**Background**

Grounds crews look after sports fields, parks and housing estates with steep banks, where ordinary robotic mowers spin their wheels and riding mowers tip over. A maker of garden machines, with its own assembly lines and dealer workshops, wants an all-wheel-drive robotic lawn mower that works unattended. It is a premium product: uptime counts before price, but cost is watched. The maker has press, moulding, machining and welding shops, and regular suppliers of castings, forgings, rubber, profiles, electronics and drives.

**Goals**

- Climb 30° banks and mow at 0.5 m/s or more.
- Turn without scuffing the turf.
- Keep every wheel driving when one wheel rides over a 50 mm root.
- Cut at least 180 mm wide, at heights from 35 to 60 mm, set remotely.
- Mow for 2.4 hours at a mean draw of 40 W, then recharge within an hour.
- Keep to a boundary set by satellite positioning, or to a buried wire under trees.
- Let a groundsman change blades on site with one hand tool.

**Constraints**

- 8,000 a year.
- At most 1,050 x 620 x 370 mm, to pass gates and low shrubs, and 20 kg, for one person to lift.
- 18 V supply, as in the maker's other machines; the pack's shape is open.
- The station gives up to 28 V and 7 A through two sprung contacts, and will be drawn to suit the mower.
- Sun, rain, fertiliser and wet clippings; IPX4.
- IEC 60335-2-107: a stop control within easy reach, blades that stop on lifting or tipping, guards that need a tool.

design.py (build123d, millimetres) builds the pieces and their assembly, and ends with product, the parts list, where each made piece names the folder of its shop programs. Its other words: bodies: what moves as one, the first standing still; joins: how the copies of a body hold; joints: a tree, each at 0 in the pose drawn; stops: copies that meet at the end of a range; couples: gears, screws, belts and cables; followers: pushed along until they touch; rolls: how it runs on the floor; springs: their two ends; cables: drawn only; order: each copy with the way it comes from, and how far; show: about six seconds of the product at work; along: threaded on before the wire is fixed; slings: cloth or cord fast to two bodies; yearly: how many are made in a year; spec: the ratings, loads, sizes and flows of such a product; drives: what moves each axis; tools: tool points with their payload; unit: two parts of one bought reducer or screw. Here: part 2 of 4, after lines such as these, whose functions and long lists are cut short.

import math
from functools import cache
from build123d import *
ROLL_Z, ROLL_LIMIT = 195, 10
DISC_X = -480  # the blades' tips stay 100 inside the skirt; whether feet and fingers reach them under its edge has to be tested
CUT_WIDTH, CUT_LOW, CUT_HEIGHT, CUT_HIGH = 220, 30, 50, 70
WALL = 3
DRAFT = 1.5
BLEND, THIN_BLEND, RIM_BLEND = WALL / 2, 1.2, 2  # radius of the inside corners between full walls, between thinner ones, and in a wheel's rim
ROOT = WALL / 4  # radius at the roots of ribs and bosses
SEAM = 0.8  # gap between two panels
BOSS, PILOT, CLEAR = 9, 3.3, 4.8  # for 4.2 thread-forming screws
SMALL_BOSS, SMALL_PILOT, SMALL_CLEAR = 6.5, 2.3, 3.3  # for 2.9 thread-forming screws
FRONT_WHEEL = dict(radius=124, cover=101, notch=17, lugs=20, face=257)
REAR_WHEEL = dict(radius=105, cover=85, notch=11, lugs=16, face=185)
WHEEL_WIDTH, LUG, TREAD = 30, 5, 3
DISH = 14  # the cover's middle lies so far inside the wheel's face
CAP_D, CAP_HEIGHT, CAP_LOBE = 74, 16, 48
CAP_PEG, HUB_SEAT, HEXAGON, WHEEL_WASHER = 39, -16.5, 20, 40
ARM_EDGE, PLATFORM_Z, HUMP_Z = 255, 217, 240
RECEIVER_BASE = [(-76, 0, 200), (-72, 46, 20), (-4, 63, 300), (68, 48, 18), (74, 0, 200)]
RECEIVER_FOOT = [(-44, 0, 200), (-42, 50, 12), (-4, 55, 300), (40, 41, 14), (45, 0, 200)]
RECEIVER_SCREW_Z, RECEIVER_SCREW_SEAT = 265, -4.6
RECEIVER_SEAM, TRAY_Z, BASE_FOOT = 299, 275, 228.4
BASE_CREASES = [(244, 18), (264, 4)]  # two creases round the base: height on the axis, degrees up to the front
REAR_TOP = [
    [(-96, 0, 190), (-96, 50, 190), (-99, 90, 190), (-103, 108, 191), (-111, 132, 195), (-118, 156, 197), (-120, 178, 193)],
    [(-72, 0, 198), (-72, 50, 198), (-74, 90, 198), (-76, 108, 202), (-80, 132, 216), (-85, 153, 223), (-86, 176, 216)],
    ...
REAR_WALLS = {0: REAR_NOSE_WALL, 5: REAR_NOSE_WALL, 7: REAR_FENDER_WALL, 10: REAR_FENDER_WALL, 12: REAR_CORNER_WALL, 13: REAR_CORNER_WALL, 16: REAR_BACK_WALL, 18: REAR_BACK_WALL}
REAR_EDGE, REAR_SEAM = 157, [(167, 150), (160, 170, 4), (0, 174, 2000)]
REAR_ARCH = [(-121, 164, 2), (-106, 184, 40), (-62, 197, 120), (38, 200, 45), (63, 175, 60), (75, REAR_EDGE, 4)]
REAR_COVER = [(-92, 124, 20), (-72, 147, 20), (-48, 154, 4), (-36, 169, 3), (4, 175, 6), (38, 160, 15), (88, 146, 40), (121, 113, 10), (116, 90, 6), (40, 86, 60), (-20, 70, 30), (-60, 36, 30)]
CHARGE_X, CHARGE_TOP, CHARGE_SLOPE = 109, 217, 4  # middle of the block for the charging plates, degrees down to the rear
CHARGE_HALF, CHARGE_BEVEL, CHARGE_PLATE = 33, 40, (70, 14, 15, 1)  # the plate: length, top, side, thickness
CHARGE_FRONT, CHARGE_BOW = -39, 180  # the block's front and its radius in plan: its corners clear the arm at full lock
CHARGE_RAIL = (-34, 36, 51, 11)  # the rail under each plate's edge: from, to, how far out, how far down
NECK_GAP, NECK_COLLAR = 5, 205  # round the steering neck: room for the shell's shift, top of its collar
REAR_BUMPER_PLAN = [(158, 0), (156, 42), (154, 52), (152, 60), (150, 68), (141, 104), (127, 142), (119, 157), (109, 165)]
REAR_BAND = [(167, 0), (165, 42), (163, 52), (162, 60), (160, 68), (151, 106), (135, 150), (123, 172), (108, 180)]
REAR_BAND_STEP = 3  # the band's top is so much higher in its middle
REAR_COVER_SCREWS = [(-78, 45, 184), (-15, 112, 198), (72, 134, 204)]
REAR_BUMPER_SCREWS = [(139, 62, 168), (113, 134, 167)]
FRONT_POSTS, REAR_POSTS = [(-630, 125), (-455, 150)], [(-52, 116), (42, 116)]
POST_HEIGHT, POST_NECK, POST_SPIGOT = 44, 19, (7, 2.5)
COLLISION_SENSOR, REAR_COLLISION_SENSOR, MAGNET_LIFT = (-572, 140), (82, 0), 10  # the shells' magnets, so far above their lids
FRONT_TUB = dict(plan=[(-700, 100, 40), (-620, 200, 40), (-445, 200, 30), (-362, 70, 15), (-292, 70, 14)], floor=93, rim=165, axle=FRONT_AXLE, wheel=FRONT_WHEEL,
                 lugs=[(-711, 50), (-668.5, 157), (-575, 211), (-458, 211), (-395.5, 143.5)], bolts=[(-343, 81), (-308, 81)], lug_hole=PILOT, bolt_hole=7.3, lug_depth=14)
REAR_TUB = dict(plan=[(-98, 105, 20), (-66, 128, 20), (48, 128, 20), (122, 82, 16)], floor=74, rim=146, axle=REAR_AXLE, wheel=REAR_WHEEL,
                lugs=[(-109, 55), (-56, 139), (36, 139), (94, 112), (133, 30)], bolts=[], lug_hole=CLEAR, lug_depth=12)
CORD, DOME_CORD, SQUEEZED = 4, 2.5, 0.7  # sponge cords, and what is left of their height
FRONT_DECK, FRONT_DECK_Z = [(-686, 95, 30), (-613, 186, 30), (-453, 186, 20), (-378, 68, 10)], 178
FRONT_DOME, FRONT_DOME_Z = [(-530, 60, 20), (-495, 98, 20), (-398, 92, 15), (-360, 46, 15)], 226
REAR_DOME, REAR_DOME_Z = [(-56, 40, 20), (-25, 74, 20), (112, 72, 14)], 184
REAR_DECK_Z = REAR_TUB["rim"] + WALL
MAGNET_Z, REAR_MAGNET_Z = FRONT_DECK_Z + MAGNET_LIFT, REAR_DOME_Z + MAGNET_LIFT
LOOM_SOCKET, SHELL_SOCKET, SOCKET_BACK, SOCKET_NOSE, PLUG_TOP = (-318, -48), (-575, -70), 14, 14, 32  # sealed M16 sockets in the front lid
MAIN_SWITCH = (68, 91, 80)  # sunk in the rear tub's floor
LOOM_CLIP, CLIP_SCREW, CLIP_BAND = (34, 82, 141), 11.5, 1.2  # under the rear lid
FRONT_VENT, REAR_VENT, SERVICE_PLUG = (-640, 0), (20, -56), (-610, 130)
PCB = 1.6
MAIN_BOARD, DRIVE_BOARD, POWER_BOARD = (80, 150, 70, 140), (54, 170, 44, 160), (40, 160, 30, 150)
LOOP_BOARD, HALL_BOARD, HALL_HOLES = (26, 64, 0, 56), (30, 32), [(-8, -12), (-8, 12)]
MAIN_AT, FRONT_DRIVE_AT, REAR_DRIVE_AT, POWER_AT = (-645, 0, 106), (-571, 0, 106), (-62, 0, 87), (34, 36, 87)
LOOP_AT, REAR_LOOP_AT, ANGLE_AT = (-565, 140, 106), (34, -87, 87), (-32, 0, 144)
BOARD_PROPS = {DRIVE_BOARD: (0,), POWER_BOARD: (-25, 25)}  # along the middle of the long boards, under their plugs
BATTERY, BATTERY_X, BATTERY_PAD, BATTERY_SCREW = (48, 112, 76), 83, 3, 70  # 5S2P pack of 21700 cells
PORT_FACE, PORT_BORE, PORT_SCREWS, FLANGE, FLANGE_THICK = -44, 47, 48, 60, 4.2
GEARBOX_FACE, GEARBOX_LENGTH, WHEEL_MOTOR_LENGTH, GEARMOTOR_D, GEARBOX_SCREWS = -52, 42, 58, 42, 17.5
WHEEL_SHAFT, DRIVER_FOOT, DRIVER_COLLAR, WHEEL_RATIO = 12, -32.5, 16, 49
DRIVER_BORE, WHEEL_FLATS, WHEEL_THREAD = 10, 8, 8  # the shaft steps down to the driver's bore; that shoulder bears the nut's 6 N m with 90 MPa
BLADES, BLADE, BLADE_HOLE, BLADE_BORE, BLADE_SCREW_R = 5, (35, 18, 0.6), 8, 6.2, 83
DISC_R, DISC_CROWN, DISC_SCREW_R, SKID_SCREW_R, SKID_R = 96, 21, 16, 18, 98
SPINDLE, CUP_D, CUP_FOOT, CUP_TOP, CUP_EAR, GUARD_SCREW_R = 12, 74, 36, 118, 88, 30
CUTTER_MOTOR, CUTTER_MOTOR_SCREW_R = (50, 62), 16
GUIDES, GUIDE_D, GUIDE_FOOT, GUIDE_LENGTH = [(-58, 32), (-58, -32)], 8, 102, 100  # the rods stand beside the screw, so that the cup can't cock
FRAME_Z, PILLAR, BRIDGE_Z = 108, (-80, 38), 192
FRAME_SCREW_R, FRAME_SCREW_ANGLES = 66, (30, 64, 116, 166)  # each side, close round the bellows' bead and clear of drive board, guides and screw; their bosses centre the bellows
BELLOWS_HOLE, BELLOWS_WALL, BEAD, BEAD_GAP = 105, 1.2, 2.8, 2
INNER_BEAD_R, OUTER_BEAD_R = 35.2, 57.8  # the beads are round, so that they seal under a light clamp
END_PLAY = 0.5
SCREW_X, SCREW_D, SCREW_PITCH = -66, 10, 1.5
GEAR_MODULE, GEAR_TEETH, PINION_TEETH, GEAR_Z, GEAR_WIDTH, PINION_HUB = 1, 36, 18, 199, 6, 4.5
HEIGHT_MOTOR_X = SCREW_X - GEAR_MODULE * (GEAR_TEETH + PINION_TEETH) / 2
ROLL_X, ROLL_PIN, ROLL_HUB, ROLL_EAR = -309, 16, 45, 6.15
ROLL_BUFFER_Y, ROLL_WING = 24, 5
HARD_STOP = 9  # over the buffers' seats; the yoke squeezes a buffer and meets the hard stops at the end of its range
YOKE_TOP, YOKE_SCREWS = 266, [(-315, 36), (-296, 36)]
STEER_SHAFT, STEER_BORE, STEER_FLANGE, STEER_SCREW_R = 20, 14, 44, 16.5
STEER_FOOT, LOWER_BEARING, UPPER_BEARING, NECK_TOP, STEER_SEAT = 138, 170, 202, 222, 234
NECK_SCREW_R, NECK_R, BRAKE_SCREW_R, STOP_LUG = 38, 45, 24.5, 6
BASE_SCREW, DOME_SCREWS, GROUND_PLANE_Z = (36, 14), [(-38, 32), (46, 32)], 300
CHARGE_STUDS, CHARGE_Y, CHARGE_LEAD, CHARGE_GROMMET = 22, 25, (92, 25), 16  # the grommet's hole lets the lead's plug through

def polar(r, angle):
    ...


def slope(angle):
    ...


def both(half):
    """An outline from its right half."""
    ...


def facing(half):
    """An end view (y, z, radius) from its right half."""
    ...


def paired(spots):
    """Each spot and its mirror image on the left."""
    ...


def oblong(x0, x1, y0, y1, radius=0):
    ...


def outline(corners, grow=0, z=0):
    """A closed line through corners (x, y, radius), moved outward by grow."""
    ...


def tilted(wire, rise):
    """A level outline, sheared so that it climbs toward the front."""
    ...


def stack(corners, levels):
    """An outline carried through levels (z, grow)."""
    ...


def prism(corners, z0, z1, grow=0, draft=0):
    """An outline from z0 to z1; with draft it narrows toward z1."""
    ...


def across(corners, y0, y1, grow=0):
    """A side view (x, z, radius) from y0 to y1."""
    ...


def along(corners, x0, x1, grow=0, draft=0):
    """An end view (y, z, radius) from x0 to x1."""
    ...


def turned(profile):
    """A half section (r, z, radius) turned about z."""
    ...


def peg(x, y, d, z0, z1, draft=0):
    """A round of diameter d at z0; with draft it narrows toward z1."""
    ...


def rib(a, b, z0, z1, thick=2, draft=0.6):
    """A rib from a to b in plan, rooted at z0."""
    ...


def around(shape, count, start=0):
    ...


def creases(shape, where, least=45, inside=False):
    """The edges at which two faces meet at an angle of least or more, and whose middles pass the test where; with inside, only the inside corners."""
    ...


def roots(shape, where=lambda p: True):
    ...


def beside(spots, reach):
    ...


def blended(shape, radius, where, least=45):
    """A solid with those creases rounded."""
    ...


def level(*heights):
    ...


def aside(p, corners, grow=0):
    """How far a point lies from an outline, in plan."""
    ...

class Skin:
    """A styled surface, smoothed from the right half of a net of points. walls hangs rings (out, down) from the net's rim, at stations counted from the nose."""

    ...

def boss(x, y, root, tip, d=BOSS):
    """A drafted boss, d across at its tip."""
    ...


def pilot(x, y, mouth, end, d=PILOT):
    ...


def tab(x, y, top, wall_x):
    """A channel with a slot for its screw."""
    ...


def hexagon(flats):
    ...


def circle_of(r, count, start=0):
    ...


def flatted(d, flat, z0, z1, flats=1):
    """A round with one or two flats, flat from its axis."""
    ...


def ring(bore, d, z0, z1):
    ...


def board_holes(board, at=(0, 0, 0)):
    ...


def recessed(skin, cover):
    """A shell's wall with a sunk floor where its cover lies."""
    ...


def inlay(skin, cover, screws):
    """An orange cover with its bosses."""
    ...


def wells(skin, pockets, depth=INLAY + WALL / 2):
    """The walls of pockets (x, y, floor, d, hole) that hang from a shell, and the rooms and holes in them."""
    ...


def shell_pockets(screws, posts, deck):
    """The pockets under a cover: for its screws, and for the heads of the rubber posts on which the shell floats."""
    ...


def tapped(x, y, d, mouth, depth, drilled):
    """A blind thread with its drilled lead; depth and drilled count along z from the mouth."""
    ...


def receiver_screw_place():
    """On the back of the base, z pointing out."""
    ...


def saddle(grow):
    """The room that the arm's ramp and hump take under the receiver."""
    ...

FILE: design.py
@cache
def base_blank():
    def body(grow):
        folds = [tilted(outline(both(plan), more + 1.3 * grow, z - 0.5 * grow), rise) for plan, more, (z, rise) in zip((RECEIVER_FOOT, RECEIVER_BASE), (1.8, -1), BASE_CREASES)]
        return Solid.make_loft([outline(both(RECEIVER_FOOT), grow, 224), *folds, outline(both(RECEIVER_BASE), grow, TRAY_Z - grow)], ruled=True) - saddle(-grow)
    with BuildPart() as base:
        add(body(0))
        room = blended(body(-2.5), THIN_BLEND, lambda p: p.Z < BASE_FOOT + WALL or p.X < 0 and p.Z < TRAY_Z + 2)
        add(blended(room, ROOT, level(HUMP_Z + 2.5)) - prism(oblong(RECEIVER_BASE[-1][0] - 7.75, 90, -11, 11, 1), 250, TRAY_Z - 1, draft=0.6), mode=Mode.SUBTRACT)  # leaves a pad, against which the screw draws the tray's tongue
        fillet(roots(base.part, lambda p: p.X > 0 and abs(p.Y) < 12 and TRAY_Z - 12 < p.Z < TRAY_Z - 2), THIN_BLEND)  # the pad's flanks
        add([peg(0, 0, STEER_FLANGE, HUMP_Z - 1, HUMP_Z + 6), prism(oblong(-49, -15, -9, 9, 6), 238, 290, draft=-1)], mode=Mode.SUBTRACT)  # ways for the loom
        add([peg(x, y, 5.5, HUMP_Z - 1, HUMP_Z + 4) for x, y in paired([BASE_SCREW])], mode=Mode.SUBTRACT)
    return base.part


def base_screw_hole():
    """The hole for the receiver's screw, in a scallop that runs up to the tray."""
    scallop = prism(both([(RECEIVER_SCREW_Z - TRAY_Z - 3, 6), (6, 6, 5.7)]), RECEIVER_SCREW_SEAT, 2, draft=-35)
    return receiver_screw_place() * (peg(0, 0, CLEAR, RECEIVER_SCREW_SEAT, -8, 1.5) + scallop)


@cache
def make_receiver_base():
    with BuildPart() as base:
        add(base_blank())
        add(base_screw_hole(), mode=Mode.SUBTRACT)
    return base.part


# ---- Rear body: shell, cover, bumper ----

@cache
def rear_skin():
    return Skin(REAR_TOP, REAR_WALLS)


def charge_place():
    return Pos(CHARGE_X, 0, CHARGE_TOP) * Rot(0, CHARGE_SLOPE, 0)


def charge_block(grow):
    """The raised block that carries the charging plates."""
    end = facing([(CHARGE_HALF + 14, -32 + grow), (CHARGE_HALF + 12, -12 * slope(CHARGE_BEVEL), 3), (CHARGE_HALF, 0, 2)])
    front = Pos(CHARGE_FRONT + CHARGE_BOW, 0) * turned([(0, -32), (CHARGE_BOW + 9 + grow, -32), (CHARGE_BOW + grow, grow, max(3 + grow, 0.3)), (0, grow)])
    start, stop, out, down = CHARGE_RAIL
    rails = prism(oblong(start, stop, -out, out, 4), -32, grow - down, grow, 3)
    return charge_place() * ((along(end, -60, 60, grow) & front) + rails) & peg(CHARGE_X - 356, 0, 800 + 2 * grow, 178, 230, 5)  # its back follows the shell


@cache
def make_rear_shell():
    skin, neck = rear_skin(), 2 * (NECK_R + NECK_GAP)
    walls, rooms = wells(skin, shell_pockets(REAR_COVER_SCREWS, REAR_POSTS, REAR_DECK_Z))
    holder = Pos(*REAR_COLLISION_SENSOR, REAR_MAGNET_Z) * turned([(5.2, 0), (6.6, 0), (6.9, 28), (4.2, 28), (4.5, 5), (5.1, 5)])  # for the collision magnet
    studs = [charge_place() * Pos(x, y) for x in (-CHARGE_STUDS, CHARGE_STUDS) for y in (-CHARGE_Y, CHARGE_Y)]
    with BuildPart() as shell:
        add(recessed(skin, REAR_COVER))
        collar = turned([(0, 190), (neck / 2 + 4.5, 190), (neck / 2 + 2.4, NECK_COLLAR, 1), (0, NECK_COLLAR)])
        add([(raised - skin.layer(WALL / 2 - 0.4, WALL / 2)).solids().sort_by(Axis.Z)[-1] for raised in (charge_block(0), collar)])
        add(charge_block(-WALL), mode=Mode.SUBTRACT)
        add(holder & charge_block(-WALL / 2))
        edge = lambda line, y0, y1: across([(-160, 100), (-160, REAR_ARCH[0][1]), *line, (200, REAR_EDGE), (200, 100)], y0, y1)
        add(edge([(-100, REAR_ARCH[0][1]), (0, REAR_EDGE)], -140, 140).fuse(edge(REAR_ARCH, 140, 230), edge(REAR_ARCH, -230, -140), along(facing(REAR_SEAM), 100, 180)), mode=Mode.SUBTRACT)  # seams, wheel arches
        add([*walls, *skin.clip([boss(x, y, 300, z, BOSS - 0.5) for x, y, z in paired(REAR_BUMPER_SCREWS)])])
        fillet(roots(shell.part, beside(paired(REAR_POSTS), POST_NECK + 8)), THIN_BLEND)
        fillet(roots(shell.part, beside(paired(REAR_COVER_SCREWS[::2]), BOSS - 2)), ROOT)
        holes = [pilot(x, y, z, z + 24) for x, y, z in paired(REAR_BUMPER_SCREWS)] + [peg(p.position.X, p.position.Y, 4.6, 205, 225, -0.6) for p in studs]
        fillet(roots(shell.part, lambda p: p.Z > 199 and beside([(0, 0)], neck / 2 + 5)(p)), 1)
        block = charge_block(0)
        fillet(roots(shell.part, lambda p: p.X > 60 and abs(p.Y) < 52 and block.shell().distance_to(p) < 0.01), 1)
        add([*rooms, *holes, peg(0, 0, neck, 190, 210, -1)], mode=Mode.SUBTRACT)
    return shell.part


@cache
def make_rear_cover():
    return inlay(rear_skin(), REAR_COVER, REAR_COVER_SCREWS)


@cache
def make_rear_bumper():
    def row(z, sunk, lean=0):
        """A level of the waist: sunk outside the middle plate, whose edge lies lean further out."""
        return [(x + 0.16 * (172 - z) * (k < 3 and sunk < 2) - 7 * (sunk == 2 or sunk and k > 2) * (1 - 0.8 * (k > 6)) - 0.1 * lean * (0 < k < 5), y + lean * (0 < k < 5), z) for k, (x, y) in enumerate(REAR_BUMPER_PLAN)]
    band = lambda z, back, rise=0: [(x - back, y, z + rise * (1 - (y / 182) ** 2)) for x, y in REAR_BAND]
    ledge = [[(x, y, z + REAR_BAND_STEP * (k < 3)) for k, (x, y, z) in enumerate(line)] for line in (row(114, 2), band(110, 0), band(104, 0))]
    rows = [row(180, 0, 22), row(165, 0, 21), row(160, 1, 18), row(155, 1, 15), row(139, 1, 3), row(134, 1, 0), row(130, 2), row(122, 2), *ledge, band(72, 2, 9)]
    skin = Skin(rows)
    with BuildPart() as bumper:
        add(skin.layer(0, WALL))
        add(along(facing([(200, 50), (200, REAR_EDGE - 6), (REAR_SEAM[0][0] - 2, REAR_EDGE - 1), *REAR_SEAM[1:]]), 90, 180, -SEAM), mode=Mode.INTERSECT)
        add(skin.clip([tab(x, y, z, 175) for x, y, z in paired(REAR_BUMPER_SCREWS)], (1, 0, 0)))
    return bumper.part


# ---- Wheels: the axis is z, the outer face z = 0, a notch points along x ----

def notches(wheel, z0, z1, grow=0, draft=0, corner=3):
    """The three wedges by which the wheel's rim reaches into its cover."""
    tip, end = wheel["cover"] - wheel["notch"], wheel["radius"]
    return around(prism(both([(tip, 10, corner), (end, 10 + (end - tip) * 1.05, 0)]), z0, z1, grow, draft), 3)


def rim_line(wheel):
    """Where tread and wheel meet, from the inner face outward."""
    r = wheel["radius"] - LUG - TREAD
    return [(r, -WHEEL_WIDTH), (r - 0.5, 0)]


def wheel_core(wheel):
    (rim, inner), (rim_face, face) = rim_line(wheel)
    well, floor = wheel["cover"] + 0.6, inner + WALL
    with BuildPart() as core:
        add(turned([(0, inner), (rim, inner), (rim_face, face), (0, face)]))
        add([wedge & peg(0, 0, 2 * rim - 3, -1, 2) for wedge in notches(wheel, 0.8, -0.5, draft=-10)])  # raised pads
        add(blended(peg(0, 0, 2 * well + 0.1, 2, floor, 1) - notches(wheel, 3, inner, 0.02, -1), BLEND, lambda p: p.Z < 1), mode=Mode.SUBTRACT)  # well for the cover
        groove = turned([(well + WALL - 0.5, inner), (rim - WALL, inner), (rim - WALL - 1, -WALL), (well + WALL, -WALL)])
        hollows = [wedge & peg(0, 0, 2 * well + 2 * WALL + 4, inner, -WALL) for wedge in notches(wheel, -WALL, inner, -WALL, -1, WALL + RIM_BLEND + 0.5)]
        coring = blended(groove + hollows, BLEND + WALL, lambda p: inner + 1 < p.Z < -WALL - 1, 20)
        add(blended(coring, RIM_BLEND, level(-WALL)), mode=Mode.SUBTRACT)  # the rim is cored from inside
        add(prism(hexagon(HEXAGON + 6.6), floor - 1, HUB_SEAT, draft=0.6))  # hub
        fillet(creases(core.part, lambda p: level(floor)(p) and math.hypot(p.X, p.Y) < HEXAGON), BLEND)
        spokes = [Rot(0, 0, 60 * k) * rib((13.5, 0), (well + 0.5 - wheel["notch"] * (k % 2 == 0), 0), floor - 1, HUB_SEAT - 1, 2.2) for k in range(6)]
        add(spokes)
        fillet(creases(core.part, lambda p: floor - 0.1 < p.Z < HUB_SEAT - 1.1 and any(spoke.distance_to(p) < 0.01 for spoke in spokes)), ROOT)
        add(prism(hexagon(HEXAGON + 0.4), inner, 0, draft=0.55), mode=Mode.SUBTRACT)
    return core.part


def wheel_tread(wheel):
    tyre, middle = wheel["radius"] - LUG, -WHEEL_WIDTH / 2
    lug = [(tyre - 2, -3.4), (wheel["radius"], -2.2, 0.8), (wheel["radius"], 2.2, 0.8), (tyre - 2, 3.4)]
    with BuildPart() as tread:
        add(turned([*reversed(rim_line(wheel)), (tyre - 0.6, -WHEEL_WIDTH, 1.2), (tyre, middle), (tyre - 0.6, 0, 1.2)]))
        add(around(prism(lug, middle, -1.5, draft=1), wheel["lugs"], 180 / wheel["lugs"]))
        add(around(prism(lug, middle, 1.5 - WHEEL_WIDTH, draft=1), wheel["lugs"]))
    return tread.part


def wheel_cover(wheel):
    edge, flat, thick = wheel["cover"], CAP_LOBE - 1, -HUB_SEAT - DISH
    out = lambda r: flat + (r - flat) * (edge - flat) / (FRONT_WHEEL["cover"] - flat)

    def triangle(tip, end, nose, corner):
        half = 0.61 * (end - tip) * edge / 100
        return [(out(tip), 0, nose), (out(end), -half, corner), (out(end), half, corner)]

    def pockets(grow, sink):
        floor = -DISH - 7 - sink
        pocket = Solid.make_loft([outline(triangle(36, 95, 5, 1), grow, -0.4 * sink), outline(triangle(55, 75, 3, 1.5), 0.7 * grow, floor)], ruled=True)
        return [blended(each, THIN_BLEND + 0.9 * grow, level(floor), 20) for each in around(pocket, 6, 30)]
    with BuildPart() as cover:
        add(turned([(0, -28), (edge + 0.4, -28), (edge - 0.1, -1), (edge - 2, -1), (flat, -DISH), (12, -DISH), (11.6, 2 - DISH), (0, 2 - DISH)]))
        add(pockets(0, 0), mode=Mode.SUBTRACT)
        rise = (DISH - 1) * (edge + 3 - flat) / (edge - 2 - flat)  # the back runs parallel to the face
        back = turned([(0, -30), (edge + 3, -30), (edge + 3, HUB_SEAT + rise), (flat, HUB_SEAT), (0, HUB_SEAT)]) - pockets(2, thick)
        add(blended(back, THIN_BLEND, lambda p: p.Z > -20 and math.hypot(p.X, p.Y) < edge + 2.5, 25), mode=Mode.SUBTRACT)
        add(notches(wheel, 0, -10, 0.7, 2), mode=Mode.SUBTRACT)
        add([peg(0, 0, DRIVER_COLLAR + 0.7, 0, -20, 0.6), *around(peg(CAP_PEG, 0, 4, -10, -20, 1), 3, 60)], mode=Mode.SUBTRACT)  # for the driver and the cap's pegs
    return cover.part


@cache
def make_front_wheel():
    return wheel_core(FRONT_WHEEL)


@cache
def make_rear_wheel():
    return wheel_core(REAR_WHEEL)


@cache
def make_front_tread():
    return wheel_tread(FRONT_WHEEL)


@cache
def make_rear_tread():
    return wheel_tread(REAR_WHEEL)


@cache
def make_front_wheel_cover():
    return wheel_cover(FRONT_WHEEL)


@cache
def make_rear_wheel_cover():
    return wheel_cover(REAR_WHEEL)


def cap_body(grow):
    """The hub cap's dome with its three lobes."""
    foot, top, r = 0.6 - DISH + grow, CAP_HEIGHT - DISH + grow, CAP_D / 2 + grow
    lobe = Solid.make_loft([outline(both([(20, 19, 1), (CAP_LOBE, 9, 4)]), grow, foot), outline(both([(20, 12, 1), (CAP_LOBE - 3, 6.5, 3.5)]), grow, CAP_HEIGHT - DISH)], ruled=True)
    lobe -= across([(22, top + 0.2), (60, top - 8), (60, 20), (22, 20)], -30, 30) + prism(oblong(10, 30, -30, 30), top - 1.2, 20)
    return turned([(0, foot), (r, foot), (r - 1, top - 7.5 - 0.5 * grow, 4), (r - 11 - 0.7 * grow, top, 3), (0, top)]) + around(lobe, 3, 60)


@cache
def make_hub_cap():
    under, ring = 2 - DISH, WHEEL_WASHER / 2
    with BuildPart() as cap:
        add(cap_body(0))
        add(cap_body(-2), mode=Mode.SUBTRACT)
        add(turned([(ring - 0.35, 1), (ring - 0.045, under + 2.4), (ring - 0.045, under - 0.02), (ring - 0.31, under - 0.3), (ring - 0.31, under - 0.6), (ring + 0.3, under - 1.4), (ring + 1.2, under - 1.4), (ring + 1.4, 1)]))  # snaps over the washer
        fillet(roots(cap.part, level(0)), 1)
        add(around(peg(CAP_PEG, 0, 3.6, -2.7, HUB_SEAT, 0.6), 3, 60))
    return cap.part


# ---- Tubs and lids ----

def wheel_place(tub, side):
    """The middle of a wheel's outer face in its body: z points out, x up."""
    return Pos(tub["axle"], side * tub["wheel"]["face"], tub["wheel"]["radius"]) * Rot(-90 * side, 0, -90 * side)


def port_screws():
    return [(a * PORT_SCREWS / 2, b * PORT_SCREWS / 2) for a in (-1, 1) for b in (-1, 1)]


def port_bore():
    return peg(0, 0, PORT_BORE, PORT_FACE + 1, PORT_FACE - 22, 0.6)


def seal_groove(tub):
    plan, rim = both(tub["plan"]), tub["rim"]
    return blended(prism(plan, rim, rim - SQUEEZED * CORD, 5.1, 2) - prism(plan, rim + 1, rim - CORD, -0.1, -2), BLEND / 2, level(rim - SQUEEZED * CORD))


def tub_room(tub):
    plan, floor, rim = both(tub["plan"]), tub["floor"] + WALL, tub["rim"]
    inside = -WALL - (rim - tub["floor"]) * slope(DRAFT)
    return stack(plan, [(floor, inside - 1.2), (floor + 1.2, inside), (rim + 1, -WALL)])


def tub_shell(tub, boards):
    """A tub with its seal groove, screw lugs, two motor ports and the bosses for its boards."""
    plan, floor, rim = both(tub["plan"]), tub["floor"], tub["rim"]
    lean, wall = (rim - floor) * slope(DRAFT), outline(plan, -1.5, rim)
    lugs, seat = [(x, y, tub["lug_hole"]) for x, y in paired(tub["lugs"])] + [(x, y, tub["bolt_hole"]) for x, y in paired(tub["bolts"])], rim - tub["lug_depth"]
    ports = [wheel_place(tub, side) for side in (-1, 1)]
    root = tub["plan"][2][1] - 2.4 - tub["wheel"]["face"]
    with BuildPart() as shell:
        add(stack(plan, [(floor, -lean - 2), (floor + 2, -lean), (rim - 1, 0)]))
        add(prism(plan, rim, rim - 6, 7.5, DRAFT))
        fillet(creases(shell.part, lambda p: level(rim - 6)(p) and aside(p, plan) < 1), BLEND)  # under the flange
        add([boss(x, y, rim, seat, hole + 5.4) for x, y, hole in lugs])
        for x, y, hole in lugs:
            foot = wall.closest_points((x, y, rim))[0]
            start = Vector(x, y, rim) + (foot - Vector(x, y, rim)).normalized() * (hole / 2 + 1)
            add(rib((start.X, start.Y), (foot.X, foot.Y), rim - 4, seat + 1, 0.6 * hole))
        for port in ports:
            add([port * boss(0, 0, root, PORT_FACE, PORT_BORE + 8), *[port * boss(x, y, root, PORT_FACE, BOSS - 0.5) for x, y in port_screws()]])
            add([port * web for web in around(rib((PORT_BORE / 2 + 2, 0), (PORT_SCREWS / math.sqrt(2) - 2.5, 0), root, PORT_FACE - 1), 4, 45)])
        add(tub_room(tub), mode=Mode.SUBTRACT)
        add([seal_groove(tub), *[peg(x, y, hole, seat, rim, 0.55) for x, y, hole in lugs]], mode=Mode.SUBTRACT)
        add([port * hole for port in ports for hole in (port_bore(), *[pilot(x, y, PORT_FACE, PORT_FACE - 12.5) for x, y in port_screws()])], mode=Mode.SUBTRACT)
        add([boss(x, y, floor + 2, at[2], SMALL_BOSS - 0.5) for board, at in boards for x, y in board_holes(board, at)])
        add([boss(at[0], at[1] + y, floor + 2, at[2], 3.5) for board, at in boards for y in BOARD_PROPS.get(board, ())])
        add([pilot(x, y, at[2], floor + WALL, SMALL_PILOT) for board, at in boards for x, y in board_holes(board, at)], mode=Mode.SUBTRACT)
    return shell.part


def frame_screws():
    return [(DISC_X - x, y) for x, y in paired([polar(FRAME_SCREW_R, angle) for angle in FRAME_SCREW_ANGLES])]


@cache
def make_front_tub():
    floor = FRONT_TUB["floor"] + WALL
    ribs = [((x, -half), (x, half)) for x, half in ((-601, 196.5), (-395, 115.5), (-328, 66.5))] + [((-696.5, y), (-395, y)) for y in (-92, 92)]
    ribs += [((x, side * 92), (x, side * 196.5)) for x in (-530, -478) for side in (-1, 1)]
    with BuildPart() as tub:
        add(tub_shell(FRONT_TUB, [(MAIN_BOARD, MAIN_AT), (DRIVE_BOARD, FRONT_DRIVE_AT), *[(LOOP_BOARD, at) for at in paired([LOOP_AT])]]))
        add([rib(a, b, floor - 1, floor + 6) for a, b in ribs])
        add([boss(x, y, floor - 1, FRAME_Z) for x, y in frame_screws()])
        add([pilot(x, y, FRAME_Z, floor) for x, y in frame_screws()], mode=Mode.SUBTRACT)
        add([peg(DISC_X, 0, BELLOWS_HOLE, floor, floor - WALL), peg(*SERVICE_PLUG, 16, floor, floor - WALL)], mode=Mode.SUBTRACT)
    return tub.part


@cache
def make_rear_tub():
    floor, (long, wide, _) = REAR_TUB["floor"] + WALL, BATTERY
    bay = oblong(BATTERY_X - long / 2, BATTERY_X + long / 2, -wide / 2, wide / 2, 4)
    with BuildPart() as tub:
        add(tub_shell(REAR_TUB, [(DRIVE_BOARD, REAR_DRIVE_AT), (POWER_BOARD, POWER_AT), (LOOP_BOARD, REAR_LOOP_AT)]))
        add(prism(bay, floor - 1, floor + 14, 2.6, 0.6) - prism(bay, floor - 1, floor + 14, 0.4, -0.6))  # battery bay
        add([rib((x, -124.5), (x, 124.5), floor - 1, floor + 6) for x in (-33, POWER_AT[0])] + [rib((-94.5, 0), (BATTERY_X - long / 2 - 1, 0), floor - 1, floor + 5)])
        add([boss(BATTERY_X, y, floor - 1, floor + 13) for y in (-BATTERY_SCREW, BATTERY_SCREW)])
        add([pilot(BATTERY_X, y, floor + 13, floor) for y in (-BATTERY_SCREW, BATTERY_SCREW)], mode=Mode.SUBTRACT)
        x, y, seat = MAIN_SWITCH
        add(peg(x, y, 27, floor - 1, seat + WALL, 2))
        add([peg(x, y, 22, floor - WALL, seat, 2), peg(x, y, 16.2, seat, seat + WALL)], mode=Mode.SUBTRACT)  # a well guards the main switch's button
    return tub.part


def lid_shell(tub, tiers):
    """A lid with its locating lip, screw ears and raised tiers (plan, top)."""
    plan, rim = both(tub["plan"]), tub["rim"]
    lugs, from_below = paired(tub["lugs"]), tub["lug_hole"] == CLEAR  # the rear tub comes off downward, with the battery
    ears = [(x, y, 0 if from_below else CLEAR) for x, y in lugs] + [(x, y, tub["bolt_hole"]) for x, y in paired(tub["bolts"])]
    with BuildPart() as lid:
        add(prism(plan, rim, rim + WALL, 7.5, DRAFT))
        add([peg(x, y, 12, rim, rim + WALL, DRAFT) for x, y, _ in ears])
        add(prism(plan, rim + 1, rim - 3, -3.3, 4) - prism(plan, rim + 1, rim - 3, -5.5, -1))
        floors = [(plan, 7, rim + WALL)]
        for tier, top in tiers:
            lean = (top - rim) * slope(3)
            raised = stack(both(tier), [(rim + 1, 0), (top - 3, -lean), (top, -lean - 3)])
            for edge, grow, z in floors:  # a tier's foot is rounded into each floor that it stands on
                foot = blended(raised + prism(both(tier), z - 1, z, WALL), BLEND, lambda p: level(z)(p) and aside(p, both(tier)) < 1)
                add(foot & prism(edge, z - 1, z + WALL, grow, 3))
            add(raised)
            floors.append((both(tier), -lean - 3.5, top))
        for tier, top in tiers:
            lean = (top - rim) * slope(3)
            add(stack(both(tier), [(rim - 1, -WALL + 0.1), (top - WALL - 1.3, -lean - WALL), (top - WALL, -lean - WALL - 1.3)]), mode=Mode.SUBTRACT)
        if from_below:
            add([boss(x, y, rim + 1, rim + 14, BOSS - 0.5) for x, y in lugs])
        add([peg(x, y, hole, rim, rim + WALL) if hole else pilot(x, y, rim, rim + 14) for x, y, hole in ears], mode=Mode.SUBTRACT)
    return lid.part


def collision_places(magnet, top):
    """The Hall boards under a lid, their sensors to either side ahead of a magnet of the shell."""
    return [Pos(x - 20, y, top - WALL - 9 - PCB) for x, y in paired([magnet])]


def lid_seats(posts, deck, magnet, top):
    """The spigots and bosses of a lid for its shell's posts and its Hall boards, and the pilot holes in them."""
    hall = [(place * Pos(x, y, PCB)).position for place in collision_places(magnet, top) for x, y in HALL_HOLES]
    seats = [seat for x, y in paired(posts) for seat in (peg(x, y, POST_SPIGOT[0], deck - 1, deck + POST_SPIGOT[1], 1), boss(x, y, deck - WALL + 1, deck - 13))]
    seats += [boss(p.X, p.Y, top - WALL + 1, p.Z, SMALL_BOSS - 0.5) for p in hall]
    return seats, [pilot(x, y, deck + POST_SPIGOT[1], deck - 11) for x, y in paired(posts)] + [pilot(p.X, p.Y, p.Z, top - WALL, SMALL_PILOT) for p in hall]


@cache
def make_front_lid():
    deck, under = FRONT_DECK_Z, FRONT_DECK_Z - WALL
    seats, pilots = lid_seats(FRONT_POSTS, deck, COLLISION_SENSOR, deck)
    ribs = [((-612, -183), (-612, 183)), ((-545, -184), (-545, 184))] + [((-683, y), (-545, y)) for y in (-40, 40)] + [((-470, side * 95), (-470, side * 184)) for side in (-1, 1)]
    with BuildPart() as lid:
        add(lid_shell(FRONT_TUB, [(FRONT_DECK, deck), (FRONT_DOME, FRONT_DOME_Z)]))
        add([rib(a, b, under + 1, under - 7) for a, b in ribs])
        add(seats)
        add([*pilots, peg(*LOOM_SOCKET, 16.2, 160, 170), peg(*SHELL_SOCKET, 16.2, under, deck), peg(*FRONT_VENT, 6, under, deck)], mode=Mode.SUBTRACT)
    return lid.part

@cache
def make_rear_lid():
    top, under = REAR_DOME_Z, REAR_DOME_Z - WALL
    hall, clip = [(ANGLE_AT[0] + x, y) for x, y in HALL_HOLES], (LOOM_CLIP[0] + CLIP_SCREW, LOOM_CLIP[1])
    seats, pilots = lid_seats(REAR_POSTS, REAR_DECK_Z, REAR_COLLISION_SENSOR, top)
    with BuildPart() as lid:
        add(lid_shell(REAR_TUB, [(REAR_DOME, top)]))
        add([*seats, *[boss(*clip, REAR_DECK_Z - WALL / 2, LOOM_CLIP[2] + z, BOSS - 0.5) for z in (0, 13.5)]])
        add([*pilots, pilot(*clip, LOOM_CLIP[2], LOOM_CLIP[2] + 11.5)], mode=Mode.SUBTRACT)
        add([boss(x, y, under + 1, top - 15) for x, y in circle_of(NECK_SCREW_R, 4, 45)] + [boss(x, y, under + 1, ANGLE_AT[2] + PCB, SMALL_BOSS - 1) for x, y in hall])
        add([rib((x, math.copysign(30, y)), (x, math.copysign(69.5 if x > 0 else 65, y)), under + 1, under - 11) for x, y in circle_of(NECK_SCREW_R, 4, 45)] + [rib((36, -70), (36, 70), under + 1, under - 12)])
        add([pilot(x, y, top, top - 13) for x, y in circle_of(NECK_SCREW_R, 4, 45)] + [pilot(x, y, ANGLE_AT[2] + PCB, ANGLE_AT[2] + 27, SMALL_PILOT) for x, y in hall], mode=Mode.SUBTRACT)
        add([peg(0, 0, 56.4, under, top), ring(59.4, 65, top - 1.5, top), peg(*REAR_VENT, 6, under, top), *[peg(x, y, CHARGE_GROMMET, under, top) for x, y in paired([CHARGE_LEAD])]], mode=Mode.SUBTRACT)
    return lid.part


STRAP_FOOT, STRAP_TOP = (REAR_TUB["floor"] + WALL + z for z in (13, BATTERY_PAD + BATTERY[2]))


def strap_room():
    """The room under the battery bracket."""
    return along(facing([(BATTERY[1] / 2 + 6, STRAP_FOOT - 1), (BATTERY[1] / 2 + 1, STRAP_TOP, 2)]), BATTERY_X - 99, BATTERY_X + 99)


@cache
def make_battery_bracket():
    (long, wide, _), foot, top = BATTERY, STRAP_FOOT, STRAP_TOP
    strap = facing([(BATTERY_SCREW + 9, foot), (BATTERY_SCREW + 9, foot + WALL), (wide / 2 + 8.7, foot + WALL, 1), (wide / 2 + 3.8, top + WALL, 5)])
    with BuildPart() as bracket:
        add(along(strap, BATTERY_X - long, BATTERY_X + long) - strap_room())
        add(prism(oblong(BATTERY_X - long / 2 - 1.5, BATTERY_X + long / 2 + 1.5, -BATTERY_SCREW - 7, BATTERY_SCREW + 7), foot, top + 5, draft=DRAFT), mode=Mode.INTERSECT)
        add([peg(BATTERY_X, y, CLEAR, foot, foot + WALL) for y in (-BATTERY_SCREW, BATTERY_SCREW)], mode=Mode.SUBTRACT)
        add(prism(oblong(BATTERY_X - 12, BATTERY_X + 12, -38, 38, 6), top, top + WALL), mode=Mode.SUBTRACT)  # lets the pack's warmth out
    return bracket.part


@cache
def make_shell_post():
    high, groove, neck, hole = POST_HEIGHT, WALL - 0.5, POST_NECK / 2, POST_SPIGOT[0] / 2
    with BuildPart() as post:
        add(turned([(hole, 0), (neck - 0.5, 0), (neck + 0.5, high - 5), (neck + 4, high - 2.5), (neck + 4, high), (neck, high), (neck, high + groove), (neck + 1.7, high + groove), (neck + 1.7, high + groove + 1),
                    (neck - 1, high + groove + 6), (7, high + groove + 6), (6.2, WALL), (hole, WALL)]))
    return post.part


# ---- Wheel drives, in the wheel's frame ----

WHEEL_SEAT = 23.96, GEARBOX_FACE, DRIVER_FOOT - 9  # diameter, mouth, shoulder: bored 0.04 tight for a 6901 bearing, which the gearbox's pilot shuts in


@cache
def flange_moulding():
    face, nose, bore = PORT_FACE + FLANGE_THICK, DRIVER_FOOT - 1, PORT_BORE / 2
    with BuildPart() as flange:
        add(prism(oblong(-FLANGE / 2, FLANGE / 2, -FLANGE / 2, FLANGE / 2, 6), PORT_FACE, face, draft=DRAFT))
        add([peg(0, 0, PORT_BORE - 0.5, PORT_FACE + 1, GEARBOX_FACE, 1), peg(0, 0, 30, face - 1, nose)])
        add(turned([(14.3, GEARBOX_FACE + WALL), (bore - 2.8, GEARBOX_FACE + WALL), (bore - 2.6, nose + 1), (14.1, nose + 1)]), mode=Mode.SUBTRACT)
        add(around(rib((13.5, 0), (bore - 2, 0), GEARBOX_FACE + 2, face), 4))
        fillet(roots(flange.part, lambda p: p.Z < PORT_FACE - 0.1), ROOT)
        add([peg(x, y, 6.3, GEARBOX_FACE + WALL, GEARBOX_FACE + WALL + 1) for x, y in circle_of(GEARBOX_SCREWS, 4, 45)], mode=Mode.SUBTRACT)  # flat seats for the screws' sealing washers
        add(turned([(0, GEARBOX_FACE), (12.4, GEARBOX_FACE), (11.9, GEARBOX_FACE + 1), (11.75, nose - 8), (10.96, nose - 8), (11.04, nose - 0.6), (11.4, nose), (0, nose)]), mode=Mode.SUBTRACT)  # with the seat of a 12 x 22 seal
        add(blended(ring(48, 54, PORT_FACE, PORT_FACE + 1.55), 0.4, level(PORT_FACE + 1.55)), mode=Mode.SUBTRACT)  # for a 48 x 2 O-ring
        add([peg(x, y, CLEAR, PORT_FACE, face, 0.6) for x, y in port_screws()] + [peg(x, y, 3.4, GEARBOX_FACE, GEARBOX_FACE + WALL) for x, y in circle_of(GEARBOX_SCREWS, 4, 45)], mode=Mode.SUBTRACT)
    return flange.part


@cache
def make_motor_flange():
    with BuildPart() as flange:
        add(flange_moulding())
        add(peg(0, 0, *WHEEL_SEAT), mode=Mode.SUBTRACT)
    return flange.part


@cache
def make_wheel_driver():
    with BuildPart() as driver:
        add(peg(0, 0, 30, DRIVER_FOOT, -WHEEL_WIDTH))
        add(prism([(x, y, 1) for x, y in hexagon(HEXAGON)], -WHEEL_WIDTH, HUB_SEAT))
        add(peg(0, 0, DRIVER_COLLAR, HUB_SEAT, 2 - DISH))  # the nut clamps steel, not the wheel's plastic
        add(flatted(DRIVER_BORE + 0.1, WHEEL_FLATS / 2 + 0.05, DRIVER_FOOT, 0, 2), mode=Mode.SUBTRACT)
    return driver.part


# ---- Cutter, measured up from the blades ----

CUP_SLEEVES = [*[(x, y, 14, GUIDE_D + 0.2) for x, y in GUIDES], (SCREW_X, 0, 17, SCREW_D + 1)]  # x, y, outside, reamed bore


@cache
def cup_moulding():
    r, floor = CUP_D / 2, CUP_FOOT + WALL
    with BuildPart() as cup:
        add(peg(0, 0, CUP_D, CUP_FOOT, CUP_TOP, -0.8))
        arms = [(Rot(0, 0, math.degrees(math.atan2(y, x))), math.hypot(x, y), d) for x, y, d, _ in CUP_SLEEVES]
        add([turn * (boss(reach, 0, CUP_TOP, CUP_EAR, d) + rib((r - 4, 0), (reach, 0), CUP_TOP, CUP_EAR + 1, d - 2.8)) for turn, reach, d in arms])
        fillet(roots(cup.part, lambda p: p.Z > CUP_EAR + 2 and math.hypot(p.X, p.Y) < r + 2), THIN_BLEND)
        for turn, reach, d in arms:  # the arms are cored from below
            hollow = rib((r - 4, 0), (reach, 0), CUP_EAR, CUP_TOP - WALL, d - 7) - [boss(reach, 0, CUP_TOP, CUP_EAR, d), Rot(0, 0, 180) * peg(0, 0, CUP_D + 0.1, CUP_FOOT, CUP_TOP, -0.8)]
            add(turn * blended(hollow, ROOT, lambda p: p.Z > CUP_EAR + 1), mode=Mode.SUBTRACT)
        add(blended(peg(0, 0, CUP_D - 2 * WALL, floor, CUP_TOP, -0.8), BLEND, level(floor)), mode=Mode.SUBTRACT)
        add([boss(x, y, floor - 1, floor + 10, SMALL_BOSS - 0.5) for x, y in circle_of(GUARD_SCREW_R, 3)] + around(rib((GUARD_SCREW_R, 0), (r - 2, 0), floor - 1, floor + 9.5, 4.6), 3))
        add([pilot(x, y, CUP_FOOT, floor + 8, SMALL_PILOT) for x, y in circle_of(GUARD_SCREW_R, 3)], mode=Mode.SUBTRACT)
        add(ring(42, 47.4, floor - 1.5, floor), mode=Mode.SUBTRACT)  # for a 42 x 2 O-ring under the motor
        add([peg(0, 0, 22.1, CUP_FOOT, floor), *[peg(x, y, 4.4, CUP_FOOT, floor) for x, y in circle_of(CUTTER_MOTOR_SCREW_R, 4, 45)]], mode=Mode.SUBTRACT)
        add([peg(x, y, bore - 0.4, CUP_TOP, CUP_EAR, 0.8) for x, y, _, bore in CUP_SLEEVES], mode=Mode.SUBTRACT)
    return cup.part


@cache
def make_motor_cup():
    with BuildPart() as cup:
        add(cup_moulding())
        add([peg(x, y, bore, CUP_TOP, CUP_EAR) for x, y, _, bore in CUP_SLEEVES], mode=Mode.SUBTRACT)
    return cup.part


GUARD_FOOT = CUP_FOOT - 4.5


@cache
def make_guard_frame():
    clamp = CUP_FOOT - BEAD_GAP
    with BuildPart() as frame:
        add(turned([(24, GUARD_FOOT), (40, GUARD_FOOT), (40.2, clamp), (33.2, clamp), (33.1, CUP_FOOT), (24.2, CUP_FOOT)]))
        add(around(prism(both([(38, 7), (50, 3, 2)]), clamp, GUARD_FOOT, draft=2), 4, 45))
        add([peg(x, y, SMALL_CLEAR, GUARD_FOOT, CUP_FOOT, 0.6) for x, y in circle_of(GUARD_SCREW_R, 3)], mode=Mode.SUBTRACT)
    return frame.part


@cache
def make_bellows():
    t, fold = BELLOWS_WALL, 70
    inner, outer = CUP_D / 2 + 1.5, BELLOWS_HOLE / 2 + 1.5
    low, high = CUP_FOOT - BEAD_GAP / 2, FRONT_TUB["floor"] + WALL + BEAD_GAP / 2 - CUT_HEIGHT  # the middles of the two clamps
    with BuildPart() as bellows:
        add(turned([(33.5, low - t / 2), (inner + t, low - t / 2, 0.6), (inner + t + 0.8, fold - t, 5), (outer - t - 0.8, fold - t, 5), (outer - t, high - t / 2, 2),
                    (outer + 7, high - t / 2), (outer + 6.9, high + t / 2), (outer, high + t / 2, 0.8), (outer - 0.8, fold, 6.2), (inner + 0.8, fold, 6.2), (inner, low + t / 2, 0.8), (33.4, low + t / 2)]))
        add([Pos(0, 0, z) * Solid.make_torus(r, BEAD / 2) for r, z in ((INNER_BEAD_R, low), (OUTER_BEAD_R, high))])
    return bellows.part


HUB_PROFILE = [(SPINDLE / 2 - 0.5, 0.3), (SPINDLE / 2, 0.8), (SPINDLE / 2, 12), (7.25, 12), (7.25, DISC_CROWN), (22, DISC_CROWN), (22, DISC_CROWN + 5), (9, DISC_CROWN + 5), (9, 34.5), (8.5, 35)]
HUB_BORE, HUB_SET_SCREW = (8, 14), 29  # bore and depth for the motor's shaft; height of the set screw
SPRING_PIN_D, SPRING_PIN_L = 3, 16  # crosses hub and shaft beside the set screw: it sets the disc's height and carries its weight and torque


def hub_pin_hole():
    return Pos(0, 0, HUB_SET_SCREW) * Rot(0, 90, 0) * peg(0, 0, SPRING_PIN_D, -10, 10)


@cache
def make_cutter_hub():
    top = HUB_PROFILE[-1][1]
    with BuildPart() as hub:
        add(turned([(0, 0.3), *HUB_PROFILE, (0, top)]))
        add([peg(0, 0, HUB_BORE[0], top, top - HUB_BORE[1]), hub_pin_hole(), tapped(0, 0, 5, 0.3, 11, 14)], mode=Mode.SUBTRACT)
        add([peg(x, y, 4, DISC_CROWN, DISC_CROWN + 5) for x, y in circle_of(DISC_SCREW_R, 3)] + [Pos(0, 0, HUB_SET_SCREW) * Rot(-90, 0, 0) * peg(0, 0, 4, 0, 10)], mode=Mode.SUBTRACT)
    return hub.part


@cache
def make_blade_disc():
    under, crown = 1, DISC_CROWN
    with BuildPart() as disc:
        add(turned([(7.3, crown - 4), (25, crown - 4), (50, under, 10), (DISC_R, under), (DISC_R - 0.3, under + 7), (DISC_R - 2.8, under + 7), (DISC_R - 3.1, under + WALL), (51, under + WALL, 7), (26, crown), (7.35, crown)]))
        add([boss(x, y, under + 2, under + 8, 10) for x, y in circle_of(BLADE_SCREW_R, BLADES)])
        add(around(rib((43, 0), (BLADE_SCREW_R - 4, 0), under + 2, under + 7) - turned([(0, 0), (51, 0), (50, under + 2), (26, crown - 2), (0, crown - 2)]), BLADES))
        add([peg(x, y, 5, under, under + 8) for x, y in circle_of(BLADE_SCREW_R, BLADES)], mode=Mode.SUBTRACT)  # for M4 inserts
        add(around(Pos(DISC_SCREW_R, 0, crown - 4) * turned([(0, 0), (4.6, 0), (2.2, 2.4), (2.2, 4), (0, 4)]), 3), mode=Mode.SUBTRACT)
    return disc.part


BLADE_BEVEL = 20


@cache
def make_blade():
    long, wide, thick = BLADE
    edge = thick / slope(BLADE_BEVEL)
    with BuildPart() as blade:
        add(prism(oblong(-BLADE_HOLE, long - BLADE_HOLE, -wide / 2, wide / 2, 0.6), 0, thick))
        add(along(facing([(wide / 2, 0), (wide / 2 - edge, thick)]), -long, long), mode=Mode.INTERSECT)
        add(peg(0, 0, BLADE_BORE, 0, thick), mode=Mode.SUBTRACT)
    return blade.part


SKID_SEAT, SKID_SEATS = 20.96, [(-4, 5), (12, 7)]  # bored 0.04 tight for two 6801 bearings: from each face to its shoulder


@cache
def skid_moulding():
    with BuildPart() as housing:
        add(turned([(10.9, -4), (23.5, -4), (23.4, -1), (13.2, -1), (13, 12), (10.9, 12), (10.4, 11.3), (10.3, 7), (9.3, 7), (9.3, 5), (10.25, 5), (10.4, -3.3)]))
        add([boss(x, y, -2, 4, SMALL_BOSS - 0.5) for x, y in circle_of(SKID_SCREW_R, 3)])
        add([pilot(x, y, -4, 4, SMALL_PILOT) for x, y in circle_of(SKID_SCREW_R, 3)], mode=Mode.SUBTRACT)
    return housing.part


@cache
def make_skid_housing():
    with BuildPart() as housing:
        add(skid_moulding())
        add([peg(0, 0, SKID_SEAT, *seat) for seat in SKID_SEATS], mode=Mode.SUBTRACT)
    return housing.part


SKID_THICK = 2.5  # the front body's 100 N on its rim leave 0.5 under the blade screws
SKID_HOLES = [(0, 0, 22), *[(x, y, SMALL_CLEAR) for x, y in circle_of(SKID_SCREW_R, 3)], *[(x, y, 12) for x, y in circle_of(BLADE_SCREW_R, 3)]]


@cache
def make_skid_plate():
    with BuildPart() as plate:
        with BuildSketch():
            Circle(SKID_R)
            for x, y, d in SKID_HOLES:
                with Locations((x, y)):
                    Circle(d / 2, mode=Mode.SUBTRACT)
        extrude(amount=SKID_THICK)
    return plate.part


@cache
def make_skid_cap():
    seat = -4 - SKID_THICK
    with BuildPart() as cap:
        add(turned([(0, seat - 2), (22.5, seat - 2), (23.5, seat), (10.4, seat), (10.35, -3.25), (9.3, -3.25), (9.25, -1), (8, -1), (7.9, seat), (0, seat)]))
        add([peg(x, y, SMALL_CLEAR, seat - 2, seat) for x, y in circle_of(SKID_SCREW_R, 3)], mode=Mode.SUBTRACT)
    return cap.part


# ---- Height drive, in plan from the disc's axis with x to the front ----

SCREW_FOOT = FRAME_Z + 9


def rod_seat(x, y, floor, mouth):
    """A blind hole that locates a rod's end and clears it toward its mouth. The rods are captive between frame and bridge."""
    land = floor + math.copysign(6, mouth - floor)
    return peg(x, y, GUIDE_D + 0.15, floor, land) + peg(x, y, GUIDE_D + 0.8, land, mouth, -0.6)


@cache
def make_height_frame():
    top, bead, pillars = FRAME_Z + WALL, FRONT_TUB["floor"] + WALL + BEAD_GAP, paired([PILLAR])
    with BuildPart() as frame:
        add(prism(both([(-95, 50, 10), (-45, 68, 20), (16, 68, 10), (62, 54, 10)]), FRAME_Z, top, draft=DRAFT))
        add(peg(0, 0, 118.6, top - 1, bead, 1))  # presses the bellows' bead
        add([boss(x, y, FRAME_Z + 1, z, 13) for x, y in GUIDES for z in (GUIDE_FOOT - 2.5, CUT_LOW + CUP_EAR)] + [boss(SCREW_X, 0, FRAME_Z + 1, SCREW_FOOT, 12)])
        add([rib((0.87 * x, 0.87 * y), (x, y), FRAME_Z + 1, GUIDE_FOOT - 2, 8.5) for x, y in GUIDES])
        add([peg(x, y, 22, top - 1, BRIDGE_Z, 2) for x, y in pillars])
        add([peg(0, 0, 112.6, bead, top + 10, 1), *[peg(x, y, 16.4, FRAME_Z, BRIDGE_Z - WALL, 2) - boss(x, y, BRIDGE_Z, BRIDGE_Z - 13, 7.4) for x, y in pillars]], mode=Mode.SUBTRACT)
        fillet(roots(frame.part, level(top)), BLEND)
        fillet(roots(frame.part, lambda p: GUIDE_FOOT < p.Z < FRAME_Z + 0.1), 1)
        fillet(roots(frame.part, level(BRIDGE_Z - WALL)), ROOT)
        holes = [rod_seat(x, y, GUIDE_FOOT, CUT_LOW + CUP_EAR) for x, y in GUIDES] + [pilot(x, y, BRIDGE_Z, BRIDGE_Z - 13) for x, y in pillars]
        add([*holes, peg(SCREW_X, 0, 6.2, FRAME_Z, SCREW_FOOT, -0.6), *[peg(DISC_X - x, y, CLEAR, FRAME_Z, top) for x, y in frame_screws()]], mode=Mode.SUBTRACT)
    return frame.part


@cache
def make_height_bridge():
    top, rod = BRIDGE_Z + WALL, GUIDE_FOOT + GUIDE_LENGTH + END_PLAY
    plan = both([(-112, 18, 8), (-92, 48, 8), (-44, 48, 8)])
    with BuildPart() as bridge:
        add(prism(plan, BRIDGE_Z, top + 7, draft=DRAFT))
        add(prism(plan, top, top + 8, -2.4, -1), mode=Mode.SUBTRACT)
        add([boss(x, y, top - 1, z, 13) for x, y in GUIDES for z in (rod + 2.5, CUT_HIGH + CUP_TOP)] + [boss(SCREW_X, 0, top - 1, GEAR_Z - END_PLAY, 13)])
        holes = [rod_seat(x, y, rod, CUT_HIGH + CUP_TOP) for x, y in GUIDES] + [peg(x, y, CLEAR, BRIDGE_Z, top) for x, y in paired([PILLAR])]
        add([*holes, peg(SCREW_X, 0, 8.2, BRIDGE_Z, GEAR_Z), peg(HEIGHT_MOTOR_X, 0, 7.1, BRIDGE_Z, top), *[peg(HEIGHT_MOTOR_X, y, 3.4, BRIDGE_Z, top) for y in (-8.5, 8.5)]], mode=Mode.SUBTRACT)
    return bridge.part


SCREW_CLIP = GEAR_Z + GEAR_WIDTH + 0.1
SCREW_PROFILE = [(2.5, FRAME_Z), (2.98, FRAME_Z + 0.5), (2.98, SCREW_FOOT), (SCREW_D / 2 - 1, SCREW_FOOT), (SCREW_D / 2, SCREW_FOOT + 1), (SCREW_D / 2, BRIDGE_Z - END_PLAY - 1), (3.98, BRIDGE_Z - END_PLAY),
                 (3.98, SCREW_CLIP), (3, SCREW_CLIP), (3, SCREW_CLIP + 0.8), (3.98, SCREW_CLIP + 0.8), (3.98, SCREW_CLIP + 2.5), (3.5, SCREW_CLIP + 3)]
SCREW_FLAT = 3.2


@cache
def make_height_screw():
    with BuildPart() as screw:
        add(turned([(0, FRAME_Z), *SCREW_PROFILE, (0, SCREW_PROFILE[-1][1])]))
        add(prism(oblong(-6, 6, SCREW_FLAT, 6), GEAR_Z, GEAR_Z + 12), mode=Mode.SUBTRACT)
    return screw.part


def spur_gear(teeth, bore, flat, hub=GEAR_WIDTH):
    """An involute gear, 20 degrees, with 0.1 of backlash a wheel and a D bore."""
    pitch = GEAR_MODULE * teeth / 2
    base, root, tip = pitch * math.cos(math.radians(20)), pitch - 1.25 * GEAR_MODULE, pitch + GEAR_MODULE
    roll = lambda r: math.degrees(math.sqrt(max(r * r / base ** 2 - 1, 0)) - math.acos(min(base / r, 1)))
    half = lambda r: 90 / teeth - math.degrees(0.05 / pitch) + roll(pitch) - roll(r)
    radii = [root, max(base, root + 0.3), (max(base, root + 0.3) + tip) / 2, tip]
    with BuildPart() as gear:
        with BuildSketch():
            with BuildLine():
                for k in range(teeth):
                    up, down, following = ([polar(r, 360 * n / teeth + side * half(r)) for r in radii] for n, side in ((k, -1), (k, 1), (k + 1, -1)))
                    Line(up[0], up[1])
                    ThreePointArc(*up[1:])
                    Line(up[3], down[3])
                    ThreePointArc(*down[1:])
                    Polyline(down[1], down[0], following[0])
            make_face()
        extrude(amount=GEAR_WIDTH)
        add(turned([(bore / 2 + 1.8, 2.5), (root - 1.8, 2.5), (root - 1.7, GEAR_WIDTH + 1), (0, GEAR_WIDTH + 1), (0, hub), (bore / 2 + 1.7, hub)]), mode=Mode.SUBTRACT)
        add(flatted(bore, flat, 0, GEAR_WIDTH), mode=Mode.SUBTRACT)
    return gear.part


@cache
def make_height_gear():
    return spur_gear(GEAR_TEETH, 8.1, SCREW_FLAT + 0.07)


@cache
def make_height_pinion():
    return spur_gear(PINION_TEETH, 4.1, 1.55, PINION_HUB)



def on_roll_axis(x=0):
    return Pos(ROLL_X + x, 0, ROLL_Z) * Rot(0, 90, 0)


YOKE_STOCK, YOKE_FLANGE = 0.8, 6


def yoke_seat(x):
    """Height of the flange's drafted underside."""
    return YOKE_TOP - YOKE_FLANGE - 0.2 + (ROLL_X + ROLL_HUB / 2 - x) * slope(0.6)


@cache
def yoke_casting():
    front, back, wing, under = ROLL_X - ROLL_HUB / 2, ROLL_X + ROLL_HUB / 2, ROLL_Z - ROLL_WING, YOKE_TOP - YOKE_FLANGE
    struts = facing([(ROLL_BUFFER_Y + 7, wing, 1), (ROLL_BUFFER_Y + 7, wing + 5, 1), (9, wing + 5), (9, ROLL_Z + 9), (29, under, 2), (43, under, 1), (43, YOKE_TOP + YOKE_STOCK, 1)])
    with BuildPart() as yoke:
        add(along(struts, back, front, 0.2, 0.6))
        add(on_roll_axis() * peg(0, 0, 28, ROLL_HUB / 2, -ROLL_HUB / 2, 0.6))
        add(along(facing([(4.5, ROLL_Z + 14.5, 2), (23, under, 2)]), back, front, -0.2, -1), mode=Mode.SUBTRACT)
        add(on_roll_axis() * peg(0, 0, 17.2, -ROLL_HUB / 2, ROLL_HUB / 2, 1), mode=Mode.SUBTRACT)
    return yoke.part


@cache
def make_roll_yoke():
    with BuildPart() as yoke:
        add(yoke_casting())
        add([prism(oblong(ROLL_X - 30, ROLL_X + 30, -50, 50), YOKE_TOP, YOKE_TOP + 3), on_roll_axis() * peg(0, 0, ROLL_PIN + 2, -25, 25)], mode=Mode.SUBTRACT)
        add([peg(x, y, 5.5, YOKE_TOP - 8, YOKE_TOP) for x, y in paired(YOKE_SCREWS)], mode=Mode.SUBTRACT)
    return yoke.part


BRACKET_Z = FRONT_TUB["rim"] + WALL
BUFFER_SEAT = round(ROLL_Z - ROLL_WING / math.cos(math.radians(ROLL_LIMIT)) - (ROLL_BUFFER_Y + 6) * slope(ROLL_LIMIT) - HARD_STOP, 1)
EAR_GAP = ROLL_HUB / 2 + 1.35


@cache
def bracket_casting():
    top, bolts = BRACKET_Z + 5, paired(FRONT_TUB["bolts"])
    ear = facing([(62, BRACKET_Z + 1), (58, top + 3), (17, top + 8, 8), (14, ROLL_Z + 14, 13)])
    with BuildPart() as bracket:
        add(prism(both([(-350, 89, 7), (-301, 89, 7), (ROLL_X + EAR_GAP + ROLL_EAR + 2, 62, 10)]), BRACKET_Z, top, draft=1.5))
        for way in (-1, 1):
            near, far = ROLL_X + way * EAR_GAP, ROLL_X + way * (EAR_GAP + ROLL_EAR)
            add(along(ear, ROLL_X + way * 10, ROLL_X + way * 40) & across([(near - way * 0.1, BRACKET_Z), (far + way * 0.15, BRACKET_Z), (far - way * 0.35, 215), (near + way * 0.4, 215)], -70, 70))
        add([peg(x, y, 11, top - 1, BRACKET_Z + 11, 2) for x, y in bolts] + [peg(ROLL_X, y, 13, top - 1, BUFFER_SEAT, 2) for y in (-ROLL_BUFFER_Y, ROLL_BUFFER_Y)])
        add([peg(ROLL_X + x, y, 7.5, top - 1, BUFFER_SEAT + HARD_STOP, 2) for x in (-14, 14) for y in (-ROLL_BUFFER_Y - 2, ROLL_BUFFER_Y + 2)])  # hard stops, 1 behind the buffers
        add([peg(x, y, 25, top, BRACKET_Z, 3) for x, y in paired([LOOM_SOCKET])] + [peg(x, y, 3.8, BRACKET_Z + 11, BRACKET_Z, 1.5) for x, y in bolts], mode=Mode.SUBTRACT)
    return bracket.part


@cache
def make_roll_bracket():
    with BuildPart() as bracket:
        add(bracket_casting())
        add(on_roll_axis() * peg(0, 0, ROLL_PIN, -35, 35), mode=Mode.SUBTRACT)
        add([peg(x, y, 5, BRACKET_Z, BRACKET_Z + 11) for x, y in paired(FRONT_TUB["bolts"])] + [peg(ROLL_X, y, 4, BRACKET_Z, BUFFER_SEAT) for y in (-ROLL_BUFFER_Y, ROLL_BUFFER_Y)], mode=Mode.SUBTRACT)
    return bracket.part



NECK_SEAT, NECK_SEAL = 41.98, 35  # bores for two 6004 bearings, 0.02 tight, and a 25 x 35 seal
NECK_SHOULDER = UPPER_BEARING + 12


@cache
def neck_casting():
    flange = REAR_DOME_Z + 4
    fin = across([(23, flange - 1), (NECK_R - 1, flange - 1), (NECK_R - 3, 203), (31, NECK_SHOULDER), (23, NECK_SHOULDER)], -3, 3) & rib((22, 0), (NECK_R, 0), flange - 1, NECK_TOP, 3.2, 1)
    with BuildPart() as neck:
        add(turned([(20.4, LOWER_BEARING), (27.7, LOWER_BEARING), (28, REAR_DOME_Z), (NECK_R, REAR_DOME_Z), (NECK_R - 0.2, flange), (25.8, flange, 1.5), (25.2, NECK_SHOULDER + 3), (22, NECK_TOP),
                    (16.8, NECK_TOP), (17, NECK_SHOULDER - 0.5), (19.7, NECK_SHOULDER - 0.5)]))
        add([Rot(0, 0, angle) * fin for angle in range(0, 360, 30) if angle and angle % 90 != 60 and angle % 90 != 30] + around(fin, 4, 27) + around(fin, 4, 63))
        add(prism(oblong(-NECK_R - 0.3, 4 - NECK_R, -8, 8, 1), REAR_DOME_Z, flange - 0.5, draft=1))  # land for the gate
        add(prism(oblong(20.5, NECK_R - 0.5, -STOP_LUG / 2, STOP_LUG / 2, 1), NECK_TOP, flange - 1, draft=-0.6) - peg(0, 0, 44, flange - 2, NECK_SHOULDER))
        add([peg(x, y, CLEAR, REAR_DOME_Z, flange, 1.5) for x, y in circle_of(NECK_SCREW_R, 4, 45)], mode=Mode.SUBTRACT)
    return neck.part


@cache
def make_steering_housing():
    with BuildPart() as neck:
        add(neck_casting())
        add(turned([(0, LOWER_BEARING), (NECK_SEAT / 2 + 0.4, LOWER_BEARING), (NECK_SEAT / 2, LOWER_BEARING + 0.4), (NECK_SEAT / 2, NECK_SHOULDER), (NECK_SEAL / 2, NECK_SHOULDER), (NECK_SEAL / 2, NECK_TOP), (0, NECK_TOP)]), mode=Mode.SUBTRACT)
        add([tapped(x, y, 3, LOWER_BEARING, 8, 10) for x, y in circle_of(BRAKE_SCREW_R, 3)], mode=Mode.SUBTRACT)
    return neck.part


SHAFT_PROFILE = [(STEER_SHAFT / 2 - 0.8, STEER_FOOT), (STEER_SHAFT / 2, STEER_FOOT + 0.8), (STEER_SHAFT / 2, UPPER_BEARING + 12), (12, UPPER_BEARING + 12), (12.5, UPPER_BEARING + 13), (12.5, STEER_SEAT - 7),
                 (STEER_FLANGE / 2, STEER_SEAT - 7), (STEER_FLANGE / 2, STEER_SEAT), (STEER_SHAFT / 2 - 0.02, STEER_SEAT), (STEER_SHAFT / 2 - 0.02, HUMP_Z - 0.5), (STEER_SHAFT / 2 - 0.5, HUMP_Z)]
SHAFT_FLAT = 9.2
